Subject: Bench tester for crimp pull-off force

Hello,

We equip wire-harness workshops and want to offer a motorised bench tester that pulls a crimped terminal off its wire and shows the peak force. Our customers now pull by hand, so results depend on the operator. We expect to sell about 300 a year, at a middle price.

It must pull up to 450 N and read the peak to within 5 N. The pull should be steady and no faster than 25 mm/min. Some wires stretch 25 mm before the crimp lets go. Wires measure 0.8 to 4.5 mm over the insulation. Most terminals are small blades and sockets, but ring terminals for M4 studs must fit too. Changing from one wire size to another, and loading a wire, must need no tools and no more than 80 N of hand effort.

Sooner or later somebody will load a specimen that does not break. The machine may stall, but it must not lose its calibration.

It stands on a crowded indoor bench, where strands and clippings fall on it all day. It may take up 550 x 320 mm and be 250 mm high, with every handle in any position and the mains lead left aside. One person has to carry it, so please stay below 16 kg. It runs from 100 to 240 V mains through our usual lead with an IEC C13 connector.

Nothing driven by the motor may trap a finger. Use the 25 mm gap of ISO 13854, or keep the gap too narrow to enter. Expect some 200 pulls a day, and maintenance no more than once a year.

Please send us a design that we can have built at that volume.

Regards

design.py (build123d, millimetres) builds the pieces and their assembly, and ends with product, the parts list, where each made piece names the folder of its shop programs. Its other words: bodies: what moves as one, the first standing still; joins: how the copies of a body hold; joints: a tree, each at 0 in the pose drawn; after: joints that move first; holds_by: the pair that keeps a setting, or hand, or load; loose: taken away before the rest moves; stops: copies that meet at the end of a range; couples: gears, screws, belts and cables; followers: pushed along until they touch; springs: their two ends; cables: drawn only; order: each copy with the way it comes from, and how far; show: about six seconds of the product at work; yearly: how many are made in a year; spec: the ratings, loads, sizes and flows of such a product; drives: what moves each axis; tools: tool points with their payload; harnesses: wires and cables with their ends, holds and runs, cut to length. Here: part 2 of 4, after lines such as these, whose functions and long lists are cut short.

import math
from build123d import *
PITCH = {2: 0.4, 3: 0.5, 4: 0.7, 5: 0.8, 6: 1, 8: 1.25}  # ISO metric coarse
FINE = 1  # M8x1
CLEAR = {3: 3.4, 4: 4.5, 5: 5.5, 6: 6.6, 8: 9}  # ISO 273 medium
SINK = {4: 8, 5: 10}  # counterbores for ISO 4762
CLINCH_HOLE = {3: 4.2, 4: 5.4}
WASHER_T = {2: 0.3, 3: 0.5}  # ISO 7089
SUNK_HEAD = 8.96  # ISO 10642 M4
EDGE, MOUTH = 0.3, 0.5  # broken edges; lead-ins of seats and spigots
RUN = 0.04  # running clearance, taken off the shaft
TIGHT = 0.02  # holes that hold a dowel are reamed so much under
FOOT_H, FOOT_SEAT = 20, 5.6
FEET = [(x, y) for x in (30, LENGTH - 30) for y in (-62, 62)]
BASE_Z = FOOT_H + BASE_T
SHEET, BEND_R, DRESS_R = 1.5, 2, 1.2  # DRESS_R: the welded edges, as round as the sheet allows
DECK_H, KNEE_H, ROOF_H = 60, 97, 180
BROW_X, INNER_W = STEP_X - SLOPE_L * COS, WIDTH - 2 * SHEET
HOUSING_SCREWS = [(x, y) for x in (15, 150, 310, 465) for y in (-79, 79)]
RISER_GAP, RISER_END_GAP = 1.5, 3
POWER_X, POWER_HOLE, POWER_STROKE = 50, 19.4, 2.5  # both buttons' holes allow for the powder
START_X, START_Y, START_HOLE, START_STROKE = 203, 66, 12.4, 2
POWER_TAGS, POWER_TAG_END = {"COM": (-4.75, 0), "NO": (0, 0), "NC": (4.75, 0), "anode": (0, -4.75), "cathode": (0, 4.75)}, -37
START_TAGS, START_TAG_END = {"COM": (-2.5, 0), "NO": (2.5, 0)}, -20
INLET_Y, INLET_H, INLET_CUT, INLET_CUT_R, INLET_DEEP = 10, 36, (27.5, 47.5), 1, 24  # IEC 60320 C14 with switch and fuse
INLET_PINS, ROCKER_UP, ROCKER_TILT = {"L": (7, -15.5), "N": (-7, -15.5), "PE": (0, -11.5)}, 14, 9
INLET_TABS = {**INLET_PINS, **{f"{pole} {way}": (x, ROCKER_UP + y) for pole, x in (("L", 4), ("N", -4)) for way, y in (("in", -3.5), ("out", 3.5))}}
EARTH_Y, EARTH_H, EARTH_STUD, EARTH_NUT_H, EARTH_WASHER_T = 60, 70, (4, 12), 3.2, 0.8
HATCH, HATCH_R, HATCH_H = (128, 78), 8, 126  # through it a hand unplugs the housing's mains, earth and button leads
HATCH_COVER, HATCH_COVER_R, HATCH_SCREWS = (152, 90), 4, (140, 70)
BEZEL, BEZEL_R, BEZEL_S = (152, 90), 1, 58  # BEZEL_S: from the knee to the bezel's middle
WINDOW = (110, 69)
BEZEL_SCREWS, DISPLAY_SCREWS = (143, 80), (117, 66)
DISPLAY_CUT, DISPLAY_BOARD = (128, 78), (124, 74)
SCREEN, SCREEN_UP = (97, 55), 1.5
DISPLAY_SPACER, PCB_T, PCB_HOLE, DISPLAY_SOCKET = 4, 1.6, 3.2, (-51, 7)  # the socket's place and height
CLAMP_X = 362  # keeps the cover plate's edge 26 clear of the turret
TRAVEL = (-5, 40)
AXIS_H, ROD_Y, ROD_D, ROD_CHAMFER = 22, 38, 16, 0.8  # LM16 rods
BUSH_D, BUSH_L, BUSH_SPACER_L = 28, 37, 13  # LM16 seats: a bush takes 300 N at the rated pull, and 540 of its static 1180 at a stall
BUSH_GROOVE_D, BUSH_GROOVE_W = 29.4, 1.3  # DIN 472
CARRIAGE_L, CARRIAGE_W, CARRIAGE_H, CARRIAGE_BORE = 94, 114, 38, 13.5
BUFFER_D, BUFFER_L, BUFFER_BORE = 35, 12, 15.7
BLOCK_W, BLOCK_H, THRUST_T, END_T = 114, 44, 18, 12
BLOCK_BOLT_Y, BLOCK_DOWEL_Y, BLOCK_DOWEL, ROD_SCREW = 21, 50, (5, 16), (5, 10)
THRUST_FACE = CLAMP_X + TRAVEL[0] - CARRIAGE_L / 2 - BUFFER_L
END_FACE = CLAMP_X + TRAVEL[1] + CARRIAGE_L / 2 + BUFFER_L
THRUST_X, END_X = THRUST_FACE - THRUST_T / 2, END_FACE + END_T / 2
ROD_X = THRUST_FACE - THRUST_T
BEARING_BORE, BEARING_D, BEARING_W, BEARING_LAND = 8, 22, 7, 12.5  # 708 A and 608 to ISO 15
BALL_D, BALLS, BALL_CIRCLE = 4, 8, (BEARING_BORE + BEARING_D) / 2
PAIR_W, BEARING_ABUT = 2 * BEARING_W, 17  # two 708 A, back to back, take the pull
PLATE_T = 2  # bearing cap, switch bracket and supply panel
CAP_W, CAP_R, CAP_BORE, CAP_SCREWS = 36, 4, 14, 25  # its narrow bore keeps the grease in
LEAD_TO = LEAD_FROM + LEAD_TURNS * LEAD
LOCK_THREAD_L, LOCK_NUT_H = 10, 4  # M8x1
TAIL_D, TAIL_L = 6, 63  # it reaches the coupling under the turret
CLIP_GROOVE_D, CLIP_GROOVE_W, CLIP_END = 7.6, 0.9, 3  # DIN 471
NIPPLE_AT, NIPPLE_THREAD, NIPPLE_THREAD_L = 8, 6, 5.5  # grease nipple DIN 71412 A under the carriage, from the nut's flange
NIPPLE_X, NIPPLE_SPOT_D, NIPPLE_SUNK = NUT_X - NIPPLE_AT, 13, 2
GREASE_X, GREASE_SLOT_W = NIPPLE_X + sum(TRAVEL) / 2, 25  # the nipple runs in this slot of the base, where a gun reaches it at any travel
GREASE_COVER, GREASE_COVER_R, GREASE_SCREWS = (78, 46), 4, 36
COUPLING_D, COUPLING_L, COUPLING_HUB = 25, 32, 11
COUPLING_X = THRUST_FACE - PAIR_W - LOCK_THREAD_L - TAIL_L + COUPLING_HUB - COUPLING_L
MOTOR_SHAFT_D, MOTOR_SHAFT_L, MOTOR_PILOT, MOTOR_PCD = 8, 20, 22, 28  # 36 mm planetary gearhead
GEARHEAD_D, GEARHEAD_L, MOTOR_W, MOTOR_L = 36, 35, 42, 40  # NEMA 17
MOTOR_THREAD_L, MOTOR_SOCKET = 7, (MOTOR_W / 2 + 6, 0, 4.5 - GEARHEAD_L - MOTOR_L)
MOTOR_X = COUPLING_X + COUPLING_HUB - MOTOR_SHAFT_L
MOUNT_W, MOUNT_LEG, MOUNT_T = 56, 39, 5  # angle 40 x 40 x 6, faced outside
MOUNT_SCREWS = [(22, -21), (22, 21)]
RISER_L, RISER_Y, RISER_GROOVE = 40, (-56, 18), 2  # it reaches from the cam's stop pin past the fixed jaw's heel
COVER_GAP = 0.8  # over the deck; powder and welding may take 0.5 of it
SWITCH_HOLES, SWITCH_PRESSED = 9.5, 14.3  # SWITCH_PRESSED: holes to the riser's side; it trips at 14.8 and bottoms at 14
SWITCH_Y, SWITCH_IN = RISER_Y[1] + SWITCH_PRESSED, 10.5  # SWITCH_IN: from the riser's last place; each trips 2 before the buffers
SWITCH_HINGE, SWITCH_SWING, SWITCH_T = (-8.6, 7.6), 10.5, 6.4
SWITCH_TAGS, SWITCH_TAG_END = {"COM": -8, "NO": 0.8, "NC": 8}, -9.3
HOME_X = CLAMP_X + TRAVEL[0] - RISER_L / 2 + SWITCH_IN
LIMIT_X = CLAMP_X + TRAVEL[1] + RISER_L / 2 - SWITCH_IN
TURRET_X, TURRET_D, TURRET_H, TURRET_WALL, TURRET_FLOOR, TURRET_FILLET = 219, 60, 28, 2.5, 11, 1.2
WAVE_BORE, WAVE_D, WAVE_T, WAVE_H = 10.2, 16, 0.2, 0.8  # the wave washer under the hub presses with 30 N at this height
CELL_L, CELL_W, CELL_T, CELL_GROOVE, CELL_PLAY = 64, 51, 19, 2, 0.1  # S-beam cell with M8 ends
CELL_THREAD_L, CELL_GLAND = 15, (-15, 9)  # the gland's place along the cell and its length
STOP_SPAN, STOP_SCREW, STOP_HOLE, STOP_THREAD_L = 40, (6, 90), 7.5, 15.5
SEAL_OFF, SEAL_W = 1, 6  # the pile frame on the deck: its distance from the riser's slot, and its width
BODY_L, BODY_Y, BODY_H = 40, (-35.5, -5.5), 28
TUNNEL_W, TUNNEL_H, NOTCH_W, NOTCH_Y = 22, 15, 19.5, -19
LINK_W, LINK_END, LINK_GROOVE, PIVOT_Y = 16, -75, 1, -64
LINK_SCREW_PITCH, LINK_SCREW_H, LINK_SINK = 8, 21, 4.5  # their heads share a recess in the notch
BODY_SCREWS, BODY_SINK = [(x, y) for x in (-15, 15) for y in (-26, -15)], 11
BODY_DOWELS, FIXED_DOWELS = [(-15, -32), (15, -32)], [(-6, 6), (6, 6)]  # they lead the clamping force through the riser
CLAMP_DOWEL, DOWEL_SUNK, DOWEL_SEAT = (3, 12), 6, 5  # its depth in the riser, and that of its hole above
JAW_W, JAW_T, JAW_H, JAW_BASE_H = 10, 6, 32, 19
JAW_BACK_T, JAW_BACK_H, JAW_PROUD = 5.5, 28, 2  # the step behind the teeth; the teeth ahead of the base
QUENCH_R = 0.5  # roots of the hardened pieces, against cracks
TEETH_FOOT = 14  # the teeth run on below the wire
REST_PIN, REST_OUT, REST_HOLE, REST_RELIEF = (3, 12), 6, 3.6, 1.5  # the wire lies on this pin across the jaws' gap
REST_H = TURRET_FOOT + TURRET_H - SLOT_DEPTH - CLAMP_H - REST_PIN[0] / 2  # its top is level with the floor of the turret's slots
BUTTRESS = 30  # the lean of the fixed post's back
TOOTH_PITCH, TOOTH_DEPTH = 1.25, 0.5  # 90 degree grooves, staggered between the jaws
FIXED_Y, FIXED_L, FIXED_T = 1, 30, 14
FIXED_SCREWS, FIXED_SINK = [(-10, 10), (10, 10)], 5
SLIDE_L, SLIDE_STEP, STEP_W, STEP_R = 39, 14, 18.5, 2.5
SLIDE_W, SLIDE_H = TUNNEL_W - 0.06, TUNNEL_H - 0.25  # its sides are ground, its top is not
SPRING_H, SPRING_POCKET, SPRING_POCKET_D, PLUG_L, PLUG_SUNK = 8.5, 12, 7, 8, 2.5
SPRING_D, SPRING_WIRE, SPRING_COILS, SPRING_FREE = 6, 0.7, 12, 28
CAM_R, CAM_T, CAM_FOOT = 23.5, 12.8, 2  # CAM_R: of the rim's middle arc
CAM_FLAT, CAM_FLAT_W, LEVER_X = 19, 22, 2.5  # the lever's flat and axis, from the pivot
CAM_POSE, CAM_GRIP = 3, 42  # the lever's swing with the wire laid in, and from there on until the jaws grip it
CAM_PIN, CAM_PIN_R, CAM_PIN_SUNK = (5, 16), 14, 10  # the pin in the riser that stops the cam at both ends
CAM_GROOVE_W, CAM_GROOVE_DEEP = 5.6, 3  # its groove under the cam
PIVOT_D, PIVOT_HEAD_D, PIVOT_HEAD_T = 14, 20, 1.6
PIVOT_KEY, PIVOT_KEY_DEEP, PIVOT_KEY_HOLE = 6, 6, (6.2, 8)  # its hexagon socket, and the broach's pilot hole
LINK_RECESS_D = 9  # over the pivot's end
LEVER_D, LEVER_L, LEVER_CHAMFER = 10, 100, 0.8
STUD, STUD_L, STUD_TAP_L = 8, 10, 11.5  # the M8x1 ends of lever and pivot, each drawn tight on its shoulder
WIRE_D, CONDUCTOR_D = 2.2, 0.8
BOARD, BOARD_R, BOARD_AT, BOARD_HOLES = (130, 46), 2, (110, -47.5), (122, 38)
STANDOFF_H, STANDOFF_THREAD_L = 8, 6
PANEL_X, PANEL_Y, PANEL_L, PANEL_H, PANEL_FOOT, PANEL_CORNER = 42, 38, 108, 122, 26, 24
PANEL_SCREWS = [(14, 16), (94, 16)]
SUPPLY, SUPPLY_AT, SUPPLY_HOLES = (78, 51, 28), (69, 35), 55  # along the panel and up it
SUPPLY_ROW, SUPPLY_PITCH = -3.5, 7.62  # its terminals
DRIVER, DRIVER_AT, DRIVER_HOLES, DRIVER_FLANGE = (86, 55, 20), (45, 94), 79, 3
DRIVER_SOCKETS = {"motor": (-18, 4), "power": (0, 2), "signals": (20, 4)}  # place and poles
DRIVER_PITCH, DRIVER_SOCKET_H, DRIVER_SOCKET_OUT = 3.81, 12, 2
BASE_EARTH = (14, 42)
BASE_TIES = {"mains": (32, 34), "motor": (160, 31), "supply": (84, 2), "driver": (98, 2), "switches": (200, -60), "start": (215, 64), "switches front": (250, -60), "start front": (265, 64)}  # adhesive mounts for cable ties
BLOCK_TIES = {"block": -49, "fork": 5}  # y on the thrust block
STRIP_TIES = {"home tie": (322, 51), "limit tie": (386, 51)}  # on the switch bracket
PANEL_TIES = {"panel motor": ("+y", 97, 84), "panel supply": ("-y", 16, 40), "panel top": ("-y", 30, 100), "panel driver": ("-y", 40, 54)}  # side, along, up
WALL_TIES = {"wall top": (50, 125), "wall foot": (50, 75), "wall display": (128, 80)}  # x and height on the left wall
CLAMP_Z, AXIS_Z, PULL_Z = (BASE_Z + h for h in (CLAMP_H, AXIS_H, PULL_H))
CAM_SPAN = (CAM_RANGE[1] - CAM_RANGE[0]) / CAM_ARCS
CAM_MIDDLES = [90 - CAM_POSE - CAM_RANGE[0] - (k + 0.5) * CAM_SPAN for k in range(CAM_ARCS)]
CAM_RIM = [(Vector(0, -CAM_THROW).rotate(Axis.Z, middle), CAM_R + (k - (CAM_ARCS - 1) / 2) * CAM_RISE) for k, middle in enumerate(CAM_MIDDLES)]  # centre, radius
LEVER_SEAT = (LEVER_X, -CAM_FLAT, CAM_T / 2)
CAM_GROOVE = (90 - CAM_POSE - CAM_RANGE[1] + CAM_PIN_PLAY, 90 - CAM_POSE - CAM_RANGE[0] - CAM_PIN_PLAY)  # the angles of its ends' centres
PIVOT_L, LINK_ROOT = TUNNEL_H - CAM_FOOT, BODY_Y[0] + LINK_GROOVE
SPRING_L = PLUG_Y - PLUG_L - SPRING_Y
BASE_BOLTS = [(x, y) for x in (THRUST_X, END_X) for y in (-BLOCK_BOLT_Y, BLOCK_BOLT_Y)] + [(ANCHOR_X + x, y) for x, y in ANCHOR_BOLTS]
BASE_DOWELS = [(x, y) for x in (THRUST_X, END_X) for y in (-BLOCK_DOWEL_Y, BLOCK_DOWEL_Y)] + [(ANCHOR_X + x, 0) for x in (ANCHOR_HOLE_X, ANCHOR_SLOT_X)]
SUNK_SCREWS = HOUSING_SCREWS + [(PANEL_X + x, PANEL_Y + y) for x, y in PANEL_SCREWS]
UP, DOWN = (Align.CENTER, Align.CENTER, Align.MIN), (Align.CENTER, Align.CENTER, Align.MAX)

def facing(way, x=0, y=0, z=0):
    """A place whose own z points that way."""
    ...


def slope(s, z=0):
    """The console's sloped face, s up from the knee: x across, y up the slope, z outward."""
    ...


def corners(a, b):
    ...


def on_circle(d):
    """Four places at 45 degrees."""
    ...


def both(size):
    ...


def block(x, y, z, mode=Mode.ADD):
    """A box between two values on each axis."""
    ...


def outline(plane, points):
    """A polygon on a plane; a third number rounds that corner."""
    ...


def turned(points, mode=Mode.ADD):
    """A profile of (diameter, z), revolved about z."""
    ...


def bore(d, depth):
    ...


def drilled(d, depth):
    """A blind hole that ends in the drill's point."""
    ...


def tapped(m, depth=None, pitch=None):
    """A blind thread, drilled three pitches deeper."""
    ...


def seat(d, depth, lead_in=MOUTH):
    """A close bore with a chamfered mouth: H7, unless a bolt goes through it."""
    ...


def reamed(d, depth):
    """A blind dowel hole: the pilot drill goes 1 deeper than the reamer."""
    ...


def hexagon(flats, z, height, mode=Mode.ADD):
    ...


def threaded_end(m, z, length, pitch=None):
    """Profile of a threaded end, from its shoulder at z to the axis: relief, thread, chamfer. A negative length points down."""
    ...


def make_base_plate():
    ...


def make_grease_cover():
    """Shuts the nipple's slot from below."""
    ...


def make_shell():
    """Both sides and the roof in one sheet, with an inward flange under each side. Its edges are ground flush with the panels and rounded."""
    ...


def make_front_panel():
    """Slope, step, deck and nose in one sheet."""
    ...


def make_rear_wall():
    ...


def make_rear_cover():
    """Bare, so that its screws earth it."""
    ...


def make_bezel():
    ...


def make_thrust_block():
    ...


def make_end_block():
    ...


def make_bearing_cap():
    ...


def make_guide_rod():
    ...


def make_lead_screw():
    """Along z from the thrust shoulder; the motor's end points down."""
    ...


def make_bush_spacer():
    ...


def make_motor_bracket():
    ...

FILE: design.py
def make_clamp_body():
    """Both jaw guides, and the bridge between them that carries the link."""
    with BuildPart() as body:
        block(both(BODY_L), BODY_Y, (0, BODY_H))
        chamfer(body.edges().group_by(Axis.Z)[-1], EDGE)
        block(both(TUNNEL_W), BODY_Y, (0, TUNNEL_H), Mode.SUBTRACT)
        block(both(NOTCH_W), (NOTCH_Y, BODY_Y[1]), (0, BODY_H), Mode.SUBTRACT)
        block(both(LINK_W), (BODY_Y[0], LINK_ROOT), (0, BODY_H), Mode.SUBTRACT)
        with Locations(*[(x, y, BODY_H) for x, y in BODY_SCREWS]):
            CounterSinkHole(SINK[4] / 2, SINK[4] / 2 + MOUTH, BODY_SINK, counter_sink_angle=90)
            bore(CLEAR[4], BODY_H)
        with BuildSketch(Plane(facing("+y", 0, NOTCH_Y, LINK_SCREW_H))):
            SlotCenterToCenter(LINK_SCREW_PITCH, SINK[4])
        extrude(amount=-LINK_SINK, mode=Mode.SUBTRACT)
        with Locations(*[facing("+y", x, NOTCH_Y, LINK_SCREW_H) for x in both(LINK_SCREW_PITCH)]):
            bore(CLEAR[4], NOTCH_Y - LINK_ROOT)
        with Locations(*[facing("-z", x, y) for x, y in BODY_DOWELS]):
            reamed(CLAMP_DOWEL[0], DOWEL_SEAT)
    return body.part


def make_top_link():
    """Let into the clamp body and screwed to it; the cam hangs under its round end."""
    with BuildPart() as link:
        with BuildSketch(Plane.XY.offset(TUNNEL_H)):
            with Locations((0, LINK_ROOT)):
                SlotOverall(2 * (LINK_ROOT - LINK_END), LINK_W - RUN, rotation=90)
                Rectangle(LINK_W, LINK_ROOT - LINK_END, align=(Align.CENTER, Align.MIN), mode=Mode.SUBTRACT)
        extrude(amount=BODY_H - TUNNEL_H)
        chamfer(link.edges().filter_by(Plane.XY), EDGE)
        with Locations((0, PIVOT_Y, BODY_H)):
            seat(LINK_RECESS_D, BODY_H - TUNNEL_H - STUD_L)
            bore(STUD, BODY_H - TUNNEL_H)  # M8x1
        with Locations(*[facing("+y", x, LINK_ROOT, LINK_SCREW_H) for x in both(LINK_SCREW_PITCH)]):
            tapped(4)
    return link.part


def tooth_grooves(way):
    """Their places along x; the two jaws' lie half a pitch apart."""
    count = round(JAW_W / TOOTH_PITCH) + (way > 0)
    return [(k - (count - 1) / 2) * TOOTH_PITCH for k in range(count)]


def jaw_post(jaw, way, *more_roots):
    """The serrated post and the step behind it: tips on y = 0, the metal toward +y (1) or -y (-1)."""
    block(both(JAW_W), sorted((way * JAW_PROUD, way * JAW_T)), (JAW_BASE_H, JAW_H))
    block(both(JAW_W), sorted((way * JAW_T, way * (JAW_T + JAW_BACK_T))), (JAW_BASE_H, JAW_BACK_H))
    block(both(JAW_W), sorted((0, way * JAW_PROUD)), (TEETH_FOOT, JAW_H))
    sides = [(x, way * y, z) for x in both(JAW_W) for y, z in ((JAW_T, JAW_BASE_H), (JAW_PROUD, REST_H))]
    roots = [(0, way * JAW_T, JAW_BACK_H), (0, way * JAW_PROUD, TEETH_FOOT), *sides, *more_roots]
    fillet([min(jaw.edges(), key=lambda edge: edge.distance_to(point)) for point in roots], QUENCH_R)
    with BuildSketch(Plane.XY.offset(TEETH_FOOT)) as grooves:
        with Locations(*[(x, 0) for x in tooth_grooves(way)]):
            RegularPolygon(TOOTH_DEPTH, 4)
    extrude(grooves.sketch, amount=JAW_H - TEETH_FOOT, mode=Mode.SUBTRACT)


def make_fixed_jaw():
    step, back = JAW_T + JAW_BACK_T, JAW_PROUD + FIXED_T
    buttress = [(step, JAW_BASE_H), (back, JAW_BASE_H), (back, JAW_BACK_H - (back - step) / math.tan(math.radians(BUTTRESS))), (step, JAW_BACK_H)]
    with BuildPart() as jaw:
        block(both(FIXED_L), (JAW_PROUD, back), (0, JAW_BASE_H))
        extrude(outline(Plane.YZ, buttress), amount=JAW_W / 2, both=True)
        jaw_post(jaw, 1)
        with Locations(*[(x, y - FIXED_Y, JAW_BASE_H) for x, y in FIXED_SCREWS]):
            CounterBoreHole(CLEAR[4] / 2, SINK[4] / 2, FIXED_SINK)
        fillet(jaw.edges(Select.LAST).filter_by(GeomType.CIRCLE).group_by(SortBy.RADIUS)[-1].group_by(Axis.Z)[0], QUENCH_R)
        with Locations(facing("+y", 0, back, SPRING_H)):
            bore(8, FIXED_T)  # M8: the spring goes in here, ahead of its plug
        with Locations(facing("-y", 0, 0, REST_H)):  # the wire rest is tight only behind the hardened teeth
            reamed(REST_PIN[0] - TIGHT, REST_PIN[1] - REST_OUT + 1)
            bore(REST_HOLE, REST_RELIEF)
        with Locations(*[facing("-z", x, y - FIXED_Y) for x, y in FIXED_DOWELS]):
            reamed(CLAMP_DOWEL[0], DOWEL_SEAT)
    return jaw.part


def make_sliding_jaw():
    step = [(-STEP_W / 2, -JAW_PROUD), (-STEP_W / 2, -SLIDE_STEP, STEP_R), (STEP_W / 2, -SLIDE_STEP, STEP_R), (STEP_W / 2, -JAW_PROUD)]
    with BuildPart() as jaw:
        block(both(SLIDE_W), (-SLIDE_L, -JAW_PROUD), (0, SLIDE_H))
        extrude(outline(Plane.XY, step), amount=JAW_BASE_H, dir=(0, 0, 1))
        foot = jaw.edges().filter_by(Plane.XY).filter_by_position(Axis.Z, SLIDE_H - EDGE, SLIDE_H + EDGE)
        fillet(foot.filter_by_position(Axis.Y, -SLIDE_STEP - EDGE, -JAW_T), QUENCH_R)
        jaw_post(jaw, -1, (0, -JAW_T - JAW_BACK_T, JAW_BASE_H))
        with Locations(facing("+y", 0, 0, SPRING_H)):
            bore(SPRING_POCKET_D, SPRING_POCKET)
        fillet(jaw.edges().filter_by(lambda edge: edge.is_closed).sort_by(Axis.Y)[0], QUENCH_R)
        with Locations(facing("+y", 0, 0, REST_H)):
            drilled(REST_HOLE, REST_OUT + 1)
    return jaw.part


def make_jaw_spring():
    return ring(SPRING_D - 2 * SPRING_WIRE, SPRING_D, SPRING_L)


def cam_outline():
    """The rising arcs, and two more that lead from their ends to the lever's flat."""
    with BuildSketch() as disc:
        with BuildLine():
            arcs = [CenterArc(centre, radius, middle + CAM_SPAN / 2, -CAM_SPAN) for (centre, radius), middle in zip(CAM_RIM, CAM_MIDDLES)]
            flat = Line(*[(LEVER_X + x, -CAM_FLAT) for x in both(CAM_FLAT_W)])
            TangentArc(arcs[0] @ 0, flat @ 0, tangent=-(arcs[0] % 0))
            TangentArc(arcs[-1] @ 1, flat @ 1, tangent=arcs[-1] % 1)
        make_face()
    return disc.sketch


def make_cam():
    """About its pivot, with the lever's flat toward -y. At any opening it locks from a friction of 0.063; rim, pivot and slide run in plain lithium grease, at 0.08 to 0.15."""
    with BuildPart() as cam:
        extrude(cam_outline(), amount=CAM_T, dir=(0, 0, 1))
        with Locations((0, 0, CAM_T)):
            bore(PIVOT_D, CAM_T)  # H7
        chamfer(cam.edges().filter_by(Plane.XY), EDGE)
        with Locations(facing("-y", *LEVER_SEAT)):
            tapped(STUD, STUD_TAP_L, FINE)  # the drill runs out into the idle side of the bore
        with BuildSketch():  # the stop pin's groove
            SlotArc(Edge.make_circle(CAM_PIN_R, Plane.XY, *CAM_GROOVE), CAM_GROOVE_W)
        extrude(amount=CAM_GROOVE_DEEP, dir=(0, 0, 1), mode=Mode.SUBTRACT)
        fillet(cam.edges(Select.LAST).group_by(Axis.Z)[-1], QUENCH_R)
    return cam.part


def make_cam_pivot():
    """A shoulder screw that goes up through the cam into the link, tightened to 20 N m. z = 0 is the head's face."""
    with BuildPart() as pivot:
        turned([(0, -PIVOT_HEAD_T), (PIVOT_HEAD_D - 2 * EDGE, -PIVOT_HEAD_T), (PIVOT_HEAD_D, EDGE - PIVOT_HEAD_T), (PIVOT_HEAD_D, 0),
                (PIVOT_D - RUN, 0), (PIVOT_D - RUN, PIVOT_L), *threaded_end(STUD, PIVOT_L, STUD_L, FINE)])
        with Locations(facing("-z", z=-PIVOT_HEAD_T)):
            drilled(*PIVOT_KEY_HOLE)
        hexagon(PIVOT_KEY, -PIVOT_HEAD_T, PIVOT_KEY_DEEP, Mode.SUBTRACT)
    return pivot.part


def make_lever():
    """Held in a collet while the cam is screwed onto it with 12 N m, which keeps its shoulder shut under a hand's full 150 N."""
    with BuildPart() as lever:
        turned([(0, LEVER_L), (LEVER_D - 2 * LEVER_CHAMFER, LEVER_L), (LEVER_D, LEVER_L - LEVER_CHAMFER), (LEVER_D, 0), *threaded_end(STUD, 0, -STUD_L, FINE)])
    return lever.part


# ---------------------------------------------------------------- Electrics

def make_supply_panel():
    """An upright sheet for supply and driver, with its foot toward +y."""
    section = [(0, 0, BEND_R + PLATE_T), (PANEL_FOOT, 0), (PANEL_FOOT, PLATE_T), (PLATE_T, PLATE_T, BEND_R), (PLATE_T, PANEL_H), (0, PANEL_H)]
    with BuildPart() as panel:
        extrude(outline(Plane.YZ, section), amount=PANEL_L, dir=(1, 0, 0))
        chamfer(panel.edges().filter_by(Axis.Y).group_by(Axis.Z)[-1].sort_by(Axis.X)[-1], PANEL_CORNER)  # clears the display
        for (x, z), span, d in ((SUPPLY_AT, SUPPLY_HOLES, CLEAR[3]), (DRIVER_AT, DRIVER_HOLES, CLINCH_HOLE[3])):
            with Locations(facing("-y", x, 0, z)), GridLocations(span, 0, 2, 1):
                bore(d, PLATE_T)
        with Locations(*[(x, y, PLATE_T) for x, y in PANEL_SCREWS]):
            bore(CLINCH_HOLE[4], PLATE_T)
    return panel.part


def make_controller_board():
    with BuildPart() as board:
        with BuildSketch():
            RectangleRounded(*BOARD, BOARD_R)
            with Locations(*corners(*BOARD_HOLES)):
                Circle(PCB_HOLE / 2, mode=Mode.SUBTRACT)
        extrude(amount=PCB_T)
    return board.part


# ---------------------------------------------------------------- Standard parts

CAP_HEADS = {3: (5.5, 2.5), 4: (7, 3), 5: (8.5, 4), 6: (10, 5), 8: (13, 6)}  # ISO 4762: head, key
PAN_HEADS = {2: (4, 1.6), 3: (5.6, 2.4), 4: (8, 3.1)}  # ISO 7045: head, height


def ring(inside, outside, height):
    with BuildPart() as part:
        turned([(inside, 0), (outside, 0), (outside, height), (inside, height)])
    return part.part


def shank(m, length):
    return [(0, -length), (m - 1.2 * PITCH[m], -length), (m, 0.6 * PITCH[m] - length)]


def make_cap_screw(m, length):
    head, key = CAP_HEADS[m]
    with BuildPart() as screw:
        turned([*shank(m, length), (m, 0), (head, 0), (head, 0.9 * m), (head - 0.2 * m, m), (0, m)])
        hexagon(key, m, -0.55 * m, Mode.SUBTRACT)
    return screw.part


def make_pan_screw(m, length):
    head, high = PAN_HEADS[m]
    with BuildPart() as screw:
        turned([*shank(m, length), (m, 0), (head, 0), (head, high, 0.55 * high), (0, high)])
        with Locations((0, 0, high)), PolarLocations(0, 2, angular_range=180):
            Box(m, 0.22 * m, 0.7 * high, align=DOWN, mode=Mode.SUBTRACT)
    return screw.part


def make_sunk_screw():  # ISO 10642 M4x12
    with BuildPart() as screw:
        turned([*shank(4, 12), (4, (4 - SUNK_HEAD) / 2), (SUNK_HEAD, 0), (0, 0)])
        hexagon(2.5, 0, -1.8, Mode.SUBTRACT)
    return screw.part


def make_set_screw(m, length):  # ISO 4026
    with BuildPart() as screw:
        turned([*shank(m, length), (m, 0), (0, 0)])
        hexagon(m / 2, 0, -0.4 * length, Mode.SUBTRACT)
    return screw.part


def make_overload_screw():  # ISO 4017 M6
    with BuildPart() as bolt:
        turned([*shank(*STOP_SCREW), (STOP_SCREW[0], 0), (0, 0)])
        hexagon(10, 0, 4)
    return bolt.part


def make_nut(m, flats, height):
    with BuildPart() as nut:
        turned([(m, 0), (flats, 0), (1.16 * flats, 0.15 * height), (1.16 * flats, 0.85 * height), (flats, height), (m, height)])
        hexagon(flats, 0, height, Mode.INTERSECT)
    return nut.part


def make_stop_nut():  # ISO 7040 M6
    with BuildPart() as nut:
        add(make_nut(6, 10, 5.2))
        turned([(6, 5.2), (9.4, 5.2), (8, 7), (6, 7)])
    return nut.part


def make_toothed_washer():
    """DIN 6797 A for M4, as high as it is when tightened."""
    with BuildPart() as washer:
        add(ring(4.3, 8, EARTH_WASHER_T))
        with PolarLocations(4, 8):
            Box(1.8, 1.4, EARTH_WASHER_T, align=UP, mode=Mode.SUBTRACT)
    return washer.part


def make_wave_washer():
    """Three waves, at its working height."""
    rise, angles = (WAVE_H - WAVE_T) / 2, [math.radians(a) for a in range(0, 360, 10)]
    rims = [Edge.make_spline([(d / 2 * math.cos(a), d / 2 * math.sin(a), rise + rise * math.cos(3 * a)) for a in angles], periodic=True) for d in (WAVE_BORE, WAVE_D)]
    with BuildPart() as washer:
        extrude(Face.make_surface_from_curves(*rims), amount=WAVE_T, dir=(0, 0, 1))
    return washer.part


def make_clinch_nut(m, body, height):
    with BuildPart() as nut:
        turned([(m, -0.9), (CLINCH_HOLE[m], -0.9), (CLINCH_HOLE[m], 0), (body, 0), (body, height), (m, height)])
    return nut.part


def make_pin(d, length, ends=2):
    with BuildPart() as pin:
        Cylinder(d / 2, length, align=UP)
        chamfer(pin.edges().filter_by(GeomType.CIRCLE).sort_by(Axis.Z)[-ends:], 0.1 * d)
    return pin.part


def make_bore_circlip():  # DIN 472 28 x 1.2
    outer = BUSH_GROOVE_D / 2
    with BuildPart() as clip:
        with BuildSketch():
            Circle(outer)
            with Locations((0, -0.6)):
                Circle(outer - 2.3, mode=Mode.SUBTRACT)
            with PolarLocations(outer - 2.6, 2, 245, 100):
                Circle(2.1)
            Rectangle(6.4, outer, align=(Align.CENTER, Align.MAX), mode=Mode.SUBTRACT)
            with PolarLocations(outer - 2.6, 2, 245, 100):
                Circle(1, mode=Mode.SUBTRACT)
        extrude(amount=1.2)
    return clip.part


def make_shaft_circlip():  # DIN 471 8 x 0.8
    inner = CLIP_GROOVE_D / 2
    with BuildPart() as clip:
        with BuildSketch():
            with Locations((0, 0.3)):
                Circle(inner + 1.2)
            with PolarLocations(inner + 1.7, 2, 245, 100):
                Circle(1.3)
                Circle(0.6, mode=Mode.SUBTRACT)
            Circle(inner, mode=Mode.SUBTRACT)
            Rectangle(1.8, 2 * inner, align=(Align.CENTER, Align.MAX), mode=Mode.SUBTRACT)
        extrude(amount=0.8)
    return clip.part


def make_bearing_inner():
    with BuildPart() as inner:
        add(ring(BEARING_BORE, BEARING_LAND, BEARING_W))
        chamfer(inner.edges().filter_by(GeomType.CIRCLE).group_by(SortBy.RADIUS)[0], EDGE)
    return inner.part


def outer_ring(inside):
    """A bearing's outer ring, given its inside profile from the bottom up."""
    turned([*inside, (BEARING_D - 2 * EDGE, BEARING_W), (BEARING_D, BEARING_W - EDGE), (BEARING_D, EDGE), (BEARING_D - 2 * EDGE, 0)])


def make_bearing_outer():
    """With its shields, which lie a little inside the faces."""
    rim, lip, sunk = BALL_CIRCLE + BALL_D, BEARING_LAND + 0.1, 0.4
    with BuildPart() as outer:
        outer_ring([(rim, 0), (rim, sunk), (lip, sunk), (lip, BEARING_W - sunk), (rim, BEARING_W - sunk), (rim, BEARING_W)])
    return outer.part


def make_thrust_inner():
    """With its balls and their cage."""
    with BuildPart() as inner:
        add(make_bearing_inner())
        with Locations((0, 0, 0.5)):
            add(ring(BALL_CIRCLE - 1, BALL_CIRCLE + 1, BEARING_W - 1))
        with Locations((0, 0, BEARING_W / 2)), PolarLocations(BALL_CIRCLE / 2, BALLS):
            Sphere(BALL_D / 2)
    return inner.part


def make_thrust_outer():
    """Its back, with the high shoulder, lies on z = 0."""
    back, front = BALL_CIRCLE + 0.4 * BALL_D, BALL_CIRCLE + 0.95 * BALL_D
    with BuildPart() as outer:
        outer_ring([(back, 0), (back, BEARING_W / 2), (front, BEARING_W / 2), (front, BEARING_W)])
        with Locations((0, 0, BEARING_W / 2)):
            Torus(BALL_CIRCLE / 2, BALL_D / 2 + 2 * RUN, mode=Mode.SUBTRACT)
    return outer.part


def make_linear_bush():
    seal, groove_span, groove_w = 23.2, 26.5, 1.6
    with BuildPart() as bush:
        turned([(ROD_D + RUN, 0.6), (seal, 0.6), (seal, 0), (BUSH_D - 0.8, 0), (BUSH_D, 0.4), (BUSH_D, BUSH_L - 0.4), (BUSH_D - 0.8, BUSH_L),
                (seal, BUSH_L), (seal, BUSH_L - 0.6), (ROD_D + RUN, BUSH_L - 0.6)])
        for z in ((BUSH_L - groove_span) / 2, (BUSH_L + groove_span) / 2 - groove_w):
            turned([(BUSH_D - 1, z), (BUSH_D, z), (BUSH_D, z + groove_w), (BUSH_D - 1, z + groove_w)], Mode.SUBTRACT)
    return bush.part


def make_grease_nipple():
    flats, collar, neck, bead, top = 7, 3, 4.9, 6.5, 10.5
    with BuildPart() as nipple:
        turned([*shank(NIPPLE_THREAD, NIPPLE_THREAD_L), (NIPPLE_THREAD, collar), (neck, 4.4), (neck, 5.8), (bead, 6.8), (bead, 7.9), (3.2, top), (0, top)])
        with BuildSketch():
            RegularPolygon(flats / 2, 6, major_radius=False, rotation=30)
        extrude(amount=collar)
        with Locations(facing("-z", z=-NIPPLE_THREAD_L)):
            bore(2.5, NIPPLE_THREAD_L + collar)
        with Locations((0, 0, top)):
            bore(2, 0.5)
            Sphere(0.9, align=DOWN)  # the ball that closes it
    return nipple.part


def make_foot_washer():
    with BuildPart() as washer:
        turned([(5.3, -FOOT_SEAT), (12.6, -FOOT_SEAT), (12.6, 1 - FOOT_SEAT), (5.3, 1 - FOOT_SEAT)])
    return washer.part


def make_foot():
    with BuildPart() as foot:
        turned([(5.3, 0), (25, 0), (21, -FOOT_H, 2), (11, -FOOT_H), (11, -FOOT_SEAT), (5.3, -FOOT_SEAT)])
        add(make_foot_washer(), mode=Mode.SUBTRACT)  # moulded in
    return foot.part


def make_deck_seal():
    """Nylon pile round the riser's slot, as high as the cover plate presses it."""
    length, width = RISER_L + TRAVEL[1] - TRAVEL[0] + 2 * RISER_END_GAP, RISER_Y[1] - RISER_Y[0] + 2 * RISER_GAP
    outer = 2 * (SEAL_OFF + SEAL_W)
    with BuildPart() as seal:
        with BuildSketch():
            RectangleRounded(length + outer, width + outer, BEND_R)
            RectangleRounded(length + 2 * SEAL_OFF, width + 2 * SEAL_OFF, BEND_R, mode=Mode.SUBTRACT)
        extrude(amount=COVER_GAP)
    return seal.part


def make_tie_mount():
    with BuildPart() as mount:
        Box(12.5, 12.5, 1.2, align=UP)
        Box(6, 6, 3.6, align=UP)
        for x, y in ((3.2, 6), (6, 3.2)):  # the tie goes through either way
            block(both(x), both(y), (1.2, 2.6), Mode.SUBTRACT)
    return mount.part


# ---------------------------------------------------------------- Bought units

def make_motor():
    """Stepper and planetary gearhead: the mounting face lies on z = 0, the socket toward +x."""
    back = -GEARHEAD_L - MOTOR_L
    with BuildPart() as motor:
        for z0, z1, corner in ((back, back + 9, 3), (back + 9, -GEARHEAD_L - 8, 5), (-GEARHEAD_L - 8, 6 - GEARHEAD_L, 3)):  # end cap, stack, flange
            with BuildSketch(Plane.XY.offset(z0)) as square:
                Rectangle(MOTOR_W, MOTOR_W)
                chamfer(square.vertices(), corner)
            extrude(amount=z1 - z0)
        Cylinder(GEARHEAD_D / 2, GEARHEAD_L, align=DOWN)
        Cylinder((MOTOR_PILOT - RUN) / 2, 2, align=UP)
        with Locations(facing("+x", *MOTOR_SOCKET)):
            Box(16, 7, MOTOR_SOCKET[0], align=DOWN)  # JST PH 6
        with Locations((0, 0, 2)):
            bore(MOTOR_SHAFT_D + 0.1, 14.1)
        with Locations(*on_circle(MOTOR_PCD)):
            bore(3, MOTOR_THREAD_L)
    return motor.part


def make_motor_shaft():
    with BuildPart() as shaft:
        turned([(0, -12), (MOTOR_SHAFT_D, -12), (MOTOR_SHAFT_D, MOTOR_SHAFT_L - 0.5), (MOTOR_SHAFT_D - 1, MOTOR_SHAFT_L), (0, MOTOR_SHAFT_L)])
        block(both(MOTOR_SHAFT_D), (MOTOR_SHAFT_D / 2 - 1, MOTOR_SHAFT_D), (MOTOR_SHAFT_L - 15, MOTOR_SHAFT_L), Mode.SUBTRACT)
    return shaft.part


def make_coupling():
    wave = (COUPLING_L - 2 * COUPLING_HUB) / 4
    with BuildPart() as coupling:
        turned([(MOTOR_SHAFT_D, 0), (COUPLING_D, 0), (COUPLING_D, COUPLING_L), (TAIL_D, COUPLING_L), (TAIL_D, COUPLING_L - COUPLING_HUB),
                (14.4, COUPLING_L - COUPLING_HUB), (14.4, COUPLING_HUB), (MOTOR_SHAFT_D, COUPLING_HUB)])
        with BuildSketch(Plane.XZ):
            with Locations(*[(COUPLING_D / 2, COUPLING_HUB + k * wave) for k in range(5)]):
                SlotOverall(9, 0.45 * wave)
        revolve(axis=Axis.Z, mode=Mode.SUBTRACT)
        for z in (4, COUPLING_L - 4):  # each hub's slit and clamp screw
            block((-COUPLING_D / 2, 0), both(1), (z - 4, z + 4), Mode.SUBTRACT)
            with Locations(facing("+y", -8.25, 5, z)):
                Cylinder(2.4, COUPLING_D, align=UP, mode=Mode.SUBTRACT)
                Cylinder(2.25, 2.5, align=UP)
    return coupling.part


def make_load_cell():
    """An S-beam that is pulled along x; its cable leaves the fixed end toward -y."""
    with BuildPart() as cell:
        with BuildSketch():
            RectangleRounded(CELL_L, CELL_W, 2)
            with Locations((15, -CELL_W / 2), (-15, CELL_W / 2)):
                SlotOverall(2 * (CELL_W - 13), 4, rotation=90, mode=Mode.SUBTRACT)
            with Locations((0, -7), (0, 7)):
                Circle(9, mode=Mode.SUBTRACT)
        extrude(amount=CELL_T / 2, both=True)
        with Locations(facing("+x", CELL_L / 2), facing("-x", -CELL_L / 2)):
            bore(8, CELL_THREAD_L)
        with Locations(facing("-y", CELL_GLAND[0], -CELL_W / 2)):
            Cylinder(4.5, CELL_GLAND[1], align=UP)
    return cell.part

def make_switch_case():
    with BuildPart() as case:
        block(both(19.8), (-2.9, 7.3), (0, SWITCH_T))
        chamfer(case.edges().filter_by(Axis.Z), 0.4)
        with Locations((0, 0, SWITCH_T)), GridLocations(SWITCH_HOLES, 0, 2, 1):
            bore(2.35, SWITCH_T)
        with Locations((-2.5, 5.9, SWITCH_T / 2)):
            Box(2.9, 2.8, 2.1, mode=Mode.SUBTRACT)  # the plunger's guide
        with Locations((*SWITCH_HINGE, SWITCH_T / 2)):
            Cylinder(0.65, 3.8, mode=Mode.SUBTRACT)
        with Locations(*[(x, SWITCH_TAG_END, SWITCH_T / 2) for x in SWITCH_TAGS.values()]):
            Box(0.5, 6.4, 3.2, align=(Align.CENTER, Align.MIN, Align.CENTER))
    return case.part


def make_switch_lever():
    with BuildPart() as lever:
        with Locations(Location((*SWITCH_HINGE, SWITCH_T / 2), (0, 0, 12.5))):
            Cylinder(0.6, 3.6)
            block((0, 16), both(0.3), both(3.6))
            with Locations((16, 2, 1.65), (16, 2, -1.65)):
                Box(2, 4.3, 0.3)
            with Locations((16, 3.4, 0)):
                Cylinder(2.4, 3)
                Cylinder(0.6, 4)
        with Locations(facing("+y", -2.5, 6.3, SWITCH_T / 2)):
            Cylinder(1, 2.55, align=UP)  # the plunger
    return lever.part


def make_supply():
    """Its base lies on z = 0, the terminals L, N, PE, V- and V+ at +x."""
    length, width, height = SUPPLY
    edge = length / 2 - 14
    with BuildPart() as supply:
        block((-length / 2, edge), both(width), (0, height))
        Box(length, width, 1.5, align=UP)
        with Locations((edge + 6, SUPPLY_ROW)):
            Box(12, 5 * SUPPLY_PITCH + 1.5, height - 13, align=UP)
            with GridLocations(0, SUPPLY_PITCH, 1, 6):
                Box(12, 1.5, height - 5, align=UP)
        with Locations((edge + 7, SUPPLY_ROW, height - 10.5)), GridLocations(0, SUPPLY_PITCH, 1, 5):
            Cylinder(2.7, 2.5, align=DOWN)
            Box(4.6, 1, 1.6, mode=Mode.SUBTRACT)
        with Locations((-7, 0, height)), GridLocations(8, 8, 6, 4):
            bore(5, 1)
        with Locations(facing("-z")), GridLocations(SUPPLY_HOLES, 0, 2, 1):
            bore(3, 3)
    return supply.part


def make_supply_cover():
    length, _, height = SUPPLY
    with BuildPart() as cover:
        with Locations((length / 2, SUPPLY_ROW, height - 0.5)):
            block((-14, 0), both(5 * SUPPLY_PITCH + 1.5), (-1.2, 0))
            block((-1.2, 0), both(5 * SUPPLY_PITCH + 1.5), (-7, 0))
    return cover.part


def make_driver():
    """Its flange lies on z = 0; its sockets face +y."""
    length, width, height = DRIVER
    with BuildPart() as driver:
        Box(length, width, DRIVER_FLANGE, align=UP)
        Box(length - 16, width, height, align=UP)
        with Locations((0, 0, DRIVER_FLANGE)), GridLocations(DRIVER_HOLES, 0, 2, 1):
            bore(3.5, DRIVER_FLANGE)
        for x, poles in DRIVER_SOCKETS.values():
            with Locations(facing("+y", x, width / 2, DRIVER_SOCKET_H)):
                Box(DRIVER_PITCH * poles + 1.6, 7.5, DRIVER_SOCKET_OUT, align=UP)
        with Locations((0, -6, height)), GridLocations(6, 0, 9, 1):
            Box(2, 26, 2, mode=Mode.SUBTRACT)
    return driver.part


def make_standoff():
    with BuildPart() as standoff:
        hexagon(5.5, 0, STANDOFF_H)
        turned([*shank(3, STANDOFF_THREAD_L), (3, 0), (0, 0)])
        with Locations((0, 0, STANDOFF_H)):
            bore(3, STANDOFF_THREAD_L)
    return standoff.part


def make_inlet():
    """The flange seats on z = 0; the switch lies at +y."""
    wide, high = INLET_CUT
    with BuildPart() as inlet:
        with BuildSketch():
            RectangleRounded(31, 51.5, 2)
        extrude(amount=3)
        with BuildSketch():
            RectangleRounded(wide - 0.4, high - 0.4, 2.3)
        extrude(amount=-INLET_DEEP)
        with BuildSketch(Plane.XY.offset(3)):
            with Locations((0, -13.5)):
                Polygon((-12.3, -8.3), (12.3, -8.3), (12.3, 3.3), (7.3, 8.3), (-7.3, 8.3), (-12.3, 3.3), align=None)
        extrude(amount=-16.5, mode=Mode.SUBTRACT)
        with Locations(*[(x, y, -14) for x, y in INLET_PINS.values()]):
            Box(2, 4, 15.5, align=UP)
        with Locations(*[(x, y, -INLET_DEEP) for x, y in INLET_TABS.values()]):
            Box(0.8, 4.8, 8, align=DOWN)
        with Locations((0, ROCKER_UP, 3)):
            Box(19.2, 13, 18, mode=Mode.SUBTRACT)  # the rocker's well
        for side in (-1, 1):  # snaps behind the wall
            snap = [(side * (wide / 2 - 0.5), -SHEET - 0.1), (side * (wide / 2 + 0.8), -SHEET - 0.1), (side * (wide / 2 - 0.5), -SHEET - 7)]
            extrude(outline(Plane.XZ, snap), amount=4, both=True)
        with BuildSketch(Plane.XY.offset(3)):  # the fuse drawer
            with Locations((0, 0.3)):
                Rectangle(24, 8)
                Rectangle(23, 7, mode=Mode.SUBTRACT)
        extrude(amount=-1.5, mode=Mode.SUBTRACT)
    return inlet.part


def make_inlet_rocker():
    """About its own hinge."""
    with BuildPart() as rocker:
        extrude(outline(Plane.XZ, [(-8.8, 3.2), (0, 1.8), (8.8, 3.2), (8.2, -3), (-8.2, -3)]), amount=6.3, both=True)
    return rocker.part


def make_power_switch():
    floor = -0.6 - POWER_STROKE
    with BuildPart() as body:
        turned([(0, -30), (17, -30), (17, -16), (19, -16), (19, 0), (22, 0), (22, 1.2), (20.4, 2), (17, 2), (17, 0), (14.7, 0), (14.7, floor), (0, floor)])
        with Locations(*[(x, y, POWER_TAG_END) for x, y in POWER_TAGS.values()]):
            Box(0.5, 2.8, 7, align=UP)
    return body.part


def make_power_button():
    with BuildPart() as button:
        turned([(0, -0.5), (14.5, -0.5), (14.5, 2.3, 0.3), (0, 2.3)])
    return button.part


def make_start_switch():
    floor = -3 - START_STROKE
    with BuildPart() as body:
        turned([(0, -14), (10, -14), (10, -9), (12, -9), (12, 0), (15, 0), (15, 1.5), (12, 3.5), (9.7, 3.5), (9.7, floor), (0, floor)])
        with Locations(*[(x, y, START_TAG_END) for x, y in START_TAGS.values()]):
            Box(0.5, 2.8, 6, align=UP)
    return body.part


def make_start_button():
    with BuildPart() as button:
        turned([(0, -3), (9.5, -3), (9.5, 7, 2), (0, 7)])
    return button.part


def make_display_board():
    """z = 0 is the bezel's back."""
    with BuildPart() as board:
        with BuildSketch(Plane.XY.offset(-DISPLAY_SPACER)):
            RectangleRounded(*DISPLAY_BOARD, 3)
            with Locations(*corners(*DISPLAY_SCREWS)):
                Circle(PCB_HOLE / 2, mode=Mode.SUBTRACT)
        extrude(amount=-PCB_T)
        with Locations((0, 0, -DISPLAY_SPACER - PCB_T)):
            Box(16, 16, 1.5, align=DOWN)  # its processor
            with Locations((DISPLAY_SOCKET[0], 0)):
                Box(6, 12.5, DISPLAY_SOCKET[1], align=DOWN)  # JST XH 4
    return board.part


def make_display_frame():
    with BuildPart() as frame:
        with BuildSketch(Plane.XY.offset(-DISPLAY_SPACER)):
            Rectangle(WINDOW[0] - 0.6, WINDOW[1] - 0.6)
            with Locations((0, SCREEN_UP)):
                Rectangle(*SCREEN, mode=Mode.SUBTRACT)
        extrude(amount=DISPLAY_SPACER + SHEET)
    return frame.part


def make_display_panel():
    with BuildPart() as panel:
        with Locations((0, SCREEN_UP, SHEET)):
            Box(*SCREEN, DISPLAY_SPACER + SHEET, align=DOWN)
    return panel.part


# ---------------------------------------------------------------- The specimen: x from the turret's axis, z from the pull line

WIRE_PATH = [(33, 0), (83, 0.2), (113, 0.2), (133, 0.2), (143, 0.2), (153, 3), (162, 9)]  # from the slot's floor over the wire rest
WIRE_RISE, WIRE_TAIL, CRIMP_X = 35, 7, 27.45


def specimen(bare):
    """The insulated stretch, or with both its stripped ends."""
    points, end = [Vector(x, 0, z) for x, z in WIRE_PATH], Vector(1, 0, 0).rotate(Axis.Y, -WIRE_RISE)
    with BuildLine() as path:
        Spline(*points, tangents=((1, 0, 0), end))
        if bare:
            Line((CRIMP_X, 0, 0), points[0])
            Line(points[-1], points[-1] + end * WIRE_TAIL)
    return path.wire()


def make_test_conductor():
    with BuildPart() as conductor:
        with BuildSketch(Plane.YZ.offset(CRIMP_X)):
            Circle(CONDUCTOR_D / 2)
        sweep(path=specimen(True))
    return conductor.part


def make_test_wire():
    with BuildPart() as wire:
        with BuildSketch(Plane.YZ.offset(WIRE_PATH[0][0])):
            Circle(WIRE_D / 2)
            Circle(CONDUCTOR_D / 2 + 0.01, mode=Mode.SUBTRACT)
        sweep(path=specimen(False))
        with Locations((CLAMP_X - TURRET_X, 0)):  # it lies against the fixed jaw's teeth
            block(both(JAW_W + 0.2), (FIXED_Y, WIRE_D), both(JAW_H), Mode.SUBTRACT)
    return wire.part


def make_test_terminal():
    with BuildPart() as terminal:
        block((CRIMP_X - 9, CRIMP_X), both(3), both(2.4))
        block((CRIMP_X - 9, CRIMP_X - 2), both(2.4), both(1.8), Mode.SUBTRACT)
        block((CRIMP_X, WIRE_PATH[0][0] - 0.5), both(1.4), both(2))
        with Locations(facing("-x", CRIMP_X)):
            bore(CONDUCTOR_D + RUN, 6)
    return terminal.part


# ---------------------------------------------------------------- Assembly

BASE = Location((0, 0, BASE_Z))
CLAMP = Location((CLAMP_X, 0, CLAMP_Z))
CARRIAGE = Location((CLAMP_X, 0, AXIS_Z))
NIPPLE = facing("-z", NIPPLE_X, 0, AXIS_Z - CARRIAGE_H / 2 + NIPPLE_SUNK)
CAM = CLAMP * Location((0, PIVOT_Y, CAM_FOOT), (0, 0, CAM_POSE))
CONSOLE = Location(slope(BEZEL_S, BASE_Z))
PANEL = BASE * Location((PANEL_X, PANEL_Y))
ON_SUPPLY, ON_DRIVER = (PANEL * Location(Plane((x, PLATE_T, z), x_dir=(-1, 0, 0), z_dir=(0, 1, 0))) for x, z in (SUPPLY_AT, DRIVER_AT))
TIES = {**{name: BASE * Location(place) for name, place in BASE_TIES.items()},
        **{name: BASE * Location((THRUST_X, y, BLOCK_H)) for name, y in BLOCK_TIES.items()},
        **{name: BASE * Location((x, y, BLOCK_H + PLATE_T)) for name, (x, y) in STRIP_TIES.items()},
        **{name: PANEL * facing(side, x, PLATE_T * (side == "+y"), z) for name, (side, x, z) in PANEL_TIES.items()},
        **{name: BASE * facing("+y", x, -INNER_W / 2, z) for name, (x, z) in WALL_TIES.items()}}
INLET = BASE * Location(Plane((0, INLET_Y, INLET_H), x_dir=(0, -1, 0), z_dir=(-1, 0, 0)))
ROCKER = INLET * Location((0, ROCKER_UP, 2), (0, -ROCKER_TILT, 0))
EARTH, REAR = BASE * facing("+x", 0, EARTH_Y, EARTH_H), BASE * facing("-x", 0, 0, HATCH_H)
POWER, START = BASE * Location((POWER_X, 0, ROOF_H)), BASE * Location((START_X, START_Y, DECK_H))
ON_STRIP = BASE * Location((0, 0, BLOCK_H + PLATE_T))
SWITCHES = [ON_STRIP * Location((HOME_X, SWITCH_Y), 180), ON_STRIP * facing("-z", LIMIT_X, SWITCH_Y, SWITCH_T)]  # each lever trails as the riser runs out
RODS = (-ROD_Y, ROD_Y)


def on_axis(x, y=0):
    return facing("+x", x, y, AXIS_Z)


if __name__ == "__main__":
    m3x8, m4x16, m4x20, m4x25, m4x30 = make_cap_screw(3, 8), make_cap_screw(4, 16), make_cap_screw(4, 20), make_cap_screw(4, 25), make_cap_screw(4, 30)
    m3x10, m5x12, m5x35, m6x20, m8x25 = make_cap_screw(3, 10), make_cap_screw(5, 12), make_cap_screw(5, 35), make_cap_screw(6, 20), make_cap_screw(8, 25)
    pan2x10, pan3x4, pan3x6, pan3x8, pan3x10 = make_pan_screw(2, 10), make_pan_screw(3, 4), make_pan_screw(3, 6), make_pan_screw(3, 8), make_pan_screw(3, 10)
    sunk_screw, rod_screw, block_dowel, clamp_dowel = make_sunk_screw(), make_set_screw(*ROD_SCREW), make_pin(*BLOCK_DOWEL), make_pin(*CLAMP_DOWEL)
    nut3, nut4, lock_nut = make_nut(3, 5.5, 2.4), make_nut(4, 7, EARTH_NUT_H), make_nut(8, 13, LOCK_NUT_H)
    washer2, washer3, washer4 = ring(2.2, 5, WASHER_T[2]), ring(3.2, 7, WASHER_T[3]), make_toothed_washer()
    clinch3, clinch4, standoff, spacer = make_clinch_nut(3, 6.3, 1.5), make_clinch_nut(4, 7.9, 2), make_standoff(), ring(PCB_HOLE, 6, DISPLAY_SPACER)
    foot, foot_washer, tie_mount, buffer = make_foot(), make_foot_washer(), make_tie_mount(), ring(BUFFER_BORE, BUFFER_D, BUFFER_L)
    rod, bush, bush_spacer, bore_clip = make_guide_rod(), make_linear_bush(), make_bush_spacer(), make_bore_circlip()
    inner, outer, switch, switch_lever = make_thrust_inner(), make_thrust_outer(), make_switch_case(), make_switch_lever()
    overload_screw, overload_nut, stop_nut = make_overload_screw(), make_nut(6, 10, 5.2), make_stop_nut()
    pair = [facing(way, THRUST_FACE - BEARING_W, 0, AXIS_Z) for way in ("+x", "-x")]

    assembly = Compound(children=[
        BASE * make_base_plate(),  # Base plate-1
        *[Location((x, y, FOOT_H)) * foot for x, y in FEET],  # Foot
        *[Location((x, y, FOOT_H)) * foot_washer for x, y in FEET],  # Foot washer
        *[facing("-z", x, y, FOOT_H - FOOT_SEAT) * m5x12 for x, y in FEET],  # Foot screw
        *[facing("-z", x, y, FOOT_H) * m6x20 for x, y in BASE_BOLTS],  # Base bolt
        *[Location((x, y, FOOT_H)) * block_dowel for x, y in BASE_DOWELS],  # Block dowel
        *[facing("-z", x, y, FOOT_H) * sunk_screw for x, y in SUNK_SCREWS],  # Countersunk screw
        facing("-z", GREASE_X, 0, FOOT_H) * make_grease_cover(),  # Grease cover-1
        *[facing("-z", GREASE_X, y, FOOT_H - SHEET) * pan3x6 for y in both(GREASE_SCREWS)],  # Grease cover screw

        BASE * make_shell(),  # Shell-1
        BASE * make_front_panel(),  # Front panel-1
        BASE * make_rear_wall(),  # Rear wall-1
        *[BASE * Location((x, y, SHEET)) * clinch4 for x, y in HOUSING_SCREWS],  # Flange clinch nut
        *[CONSOLE * facing("-z", x, y, -SHEET) * clinch3 for x, y in corners(*BEZEL_SCREWS)],  # Bezel clinch nut
        *[REAR * facing("-z", x, y, -SHEET) * clinch3 for x, y in corners(*HATCH_SCREWS)],  # Hatch clinch nut
        REAR * make_rear_cover(),  # Rear cover-1
        *[REAR * Location((x, y, SHEET)) * pan3x6 for x, y in corners(*HATCH_SCREWS)],  # Rear cover screw
        CONSOLE * make_bezel(),  # Bezel-1
        *[CONSOLE * Location((x, y, SHEET)) * pan3x6 for x, y in corners(*BEZEL_SCREWS)],  # Bezel screw
        CONSOLE * make_display_board(),  # Display board-1
        CONSOLE * make_display_frame(),  # Display frame-1
        CONSOLE * make_display_panel(),  # Display panel-1
        *[CONSOLE * Location((x, y, SHEET)) * pan3x10 for x, y in corners(*DISPLAY_SCREWS)],  # Display screw
        *[CONSOLE * facing("-z", x, y) * spacer for x, y in corners(*DISPLAY_SCREWS)],  # Display spacer
        *[CONSOLE * facing("-z", x, y, -DISPLAY_SPACER - PCB_T) * nut3 for x, y in corners(*DISPLAY_SCREWS)],  # Display nut
        POWER * make_power_switch(),  # Power switch-1
        POWER * ring(14.7, 17, 2),  # Power lamp ring-1
        POWER * make_power_button(),  # Power button-1
        POWER * facing("-z", z=-SHEET) * make_nut(19, 22, 3),  # Power switch nut-1
        START * make_start_switch(),  # Start switch-1
        START * make_start_button(),  # Start button-1
        START * facing("-z", z=-SHEET) * make_nut(12, 14, 2),  # Start switch nut-1
        INLET * make_inlet(),  # Mains inlet-1
        ROCKER * make_inlet_rocker(),  # Mains rocker-1
        EARTH * make_pin(*EARTH_STUD, ends=1),  # Earth stud-1
        *[EARTH * Location((0, 0, SHEET + z)) * nut4 for z in (0, EARTH_NUT_H + EARTH_WASHER_T)],  # Earth nut
        EARTH * Location((0, 0, SHEET + EARTH_NUT_H)) * washer4,  # Earth washer-1
        BASE * Location(BASE_EARTH) * washer4,  # Earth washer-2
        BASE * Location((*BASE_EARTH, EARTH_WASHER_T)) * make_pan_screw(4, 8),  # Earth screw-1

        BASE * Location((THRUST_X, 0)) * make_thrust_block(),  # Thrust block-1
        BASE * Location((END_X, 0)) * make_end_block(),  # End block-1
        *[on_axis(ROD_X, y) * rod for y in RODS],  # Guide rod
        *[Location((x, y, AXIS_Z + ROD_D / 2 + ROD_SCREW[1])) * rod_screw for x in (THRUST_X, END_X) for y in RODS],  # Rod set screw
        *[on_axis(x, y) * buffer for x in (THRUST_FACE, END_FACE - BUFFER_L) for y in RODS],  # Buffer
        on_axis(THRUST_FACE) * make_lead_screw(),  # Lead screw-1
        *[place * inner for place in pair],  # Thrust bearing inner ring
        *[place * outer for place in pair],  # Thrust bearing outer ring
        *[on_axis(THRUST_FACE - PAIR_W - k * LOCK_NUT_H) * lock_nut for k in (1, 2)],  # Lock nut
        on_axis(THRUST_FACE + LEAD_TO) * make_bearing_inner(),  # Bearing inner ring-1
        on_axis(THRUST_FACE + LEAD_TO) * make_bearing_outer(),  # Bearing outer ring-1
        on_axis(THRUST_FACE + LEAD_TO + BEARING_W) * make_shaft_circlip(),  # Shaft circlip-1
        on_axis(THRUST_FACE) * make_bearing_cap(),  # Bearing cap-1
        *[on_axis(THRUST_FACE + PLATE_T) * Location(p) * m3x8 for p in corners(CAP_SCREWS, CAP_SCREWS)],  # Cap screw
        on_axis(COUPLING_X) * make_coupling(),  # Coupling-1
        BASE * Location((MOTOR_X, 0)) * make_motor_bracket(),  # Motor bracket-1
        *[BASE * Location((MOTOR_X + x, y, MOUNT_T)) * m5x12 for x, y in MOUNT_SCREWS],  # Motor bracket screw
        on_axis(MOTOR_X) * make_motor(),  # Motor-1
        on_axis(MOTOR_X) * make_motor_shaft(),  # Motor shaft-1
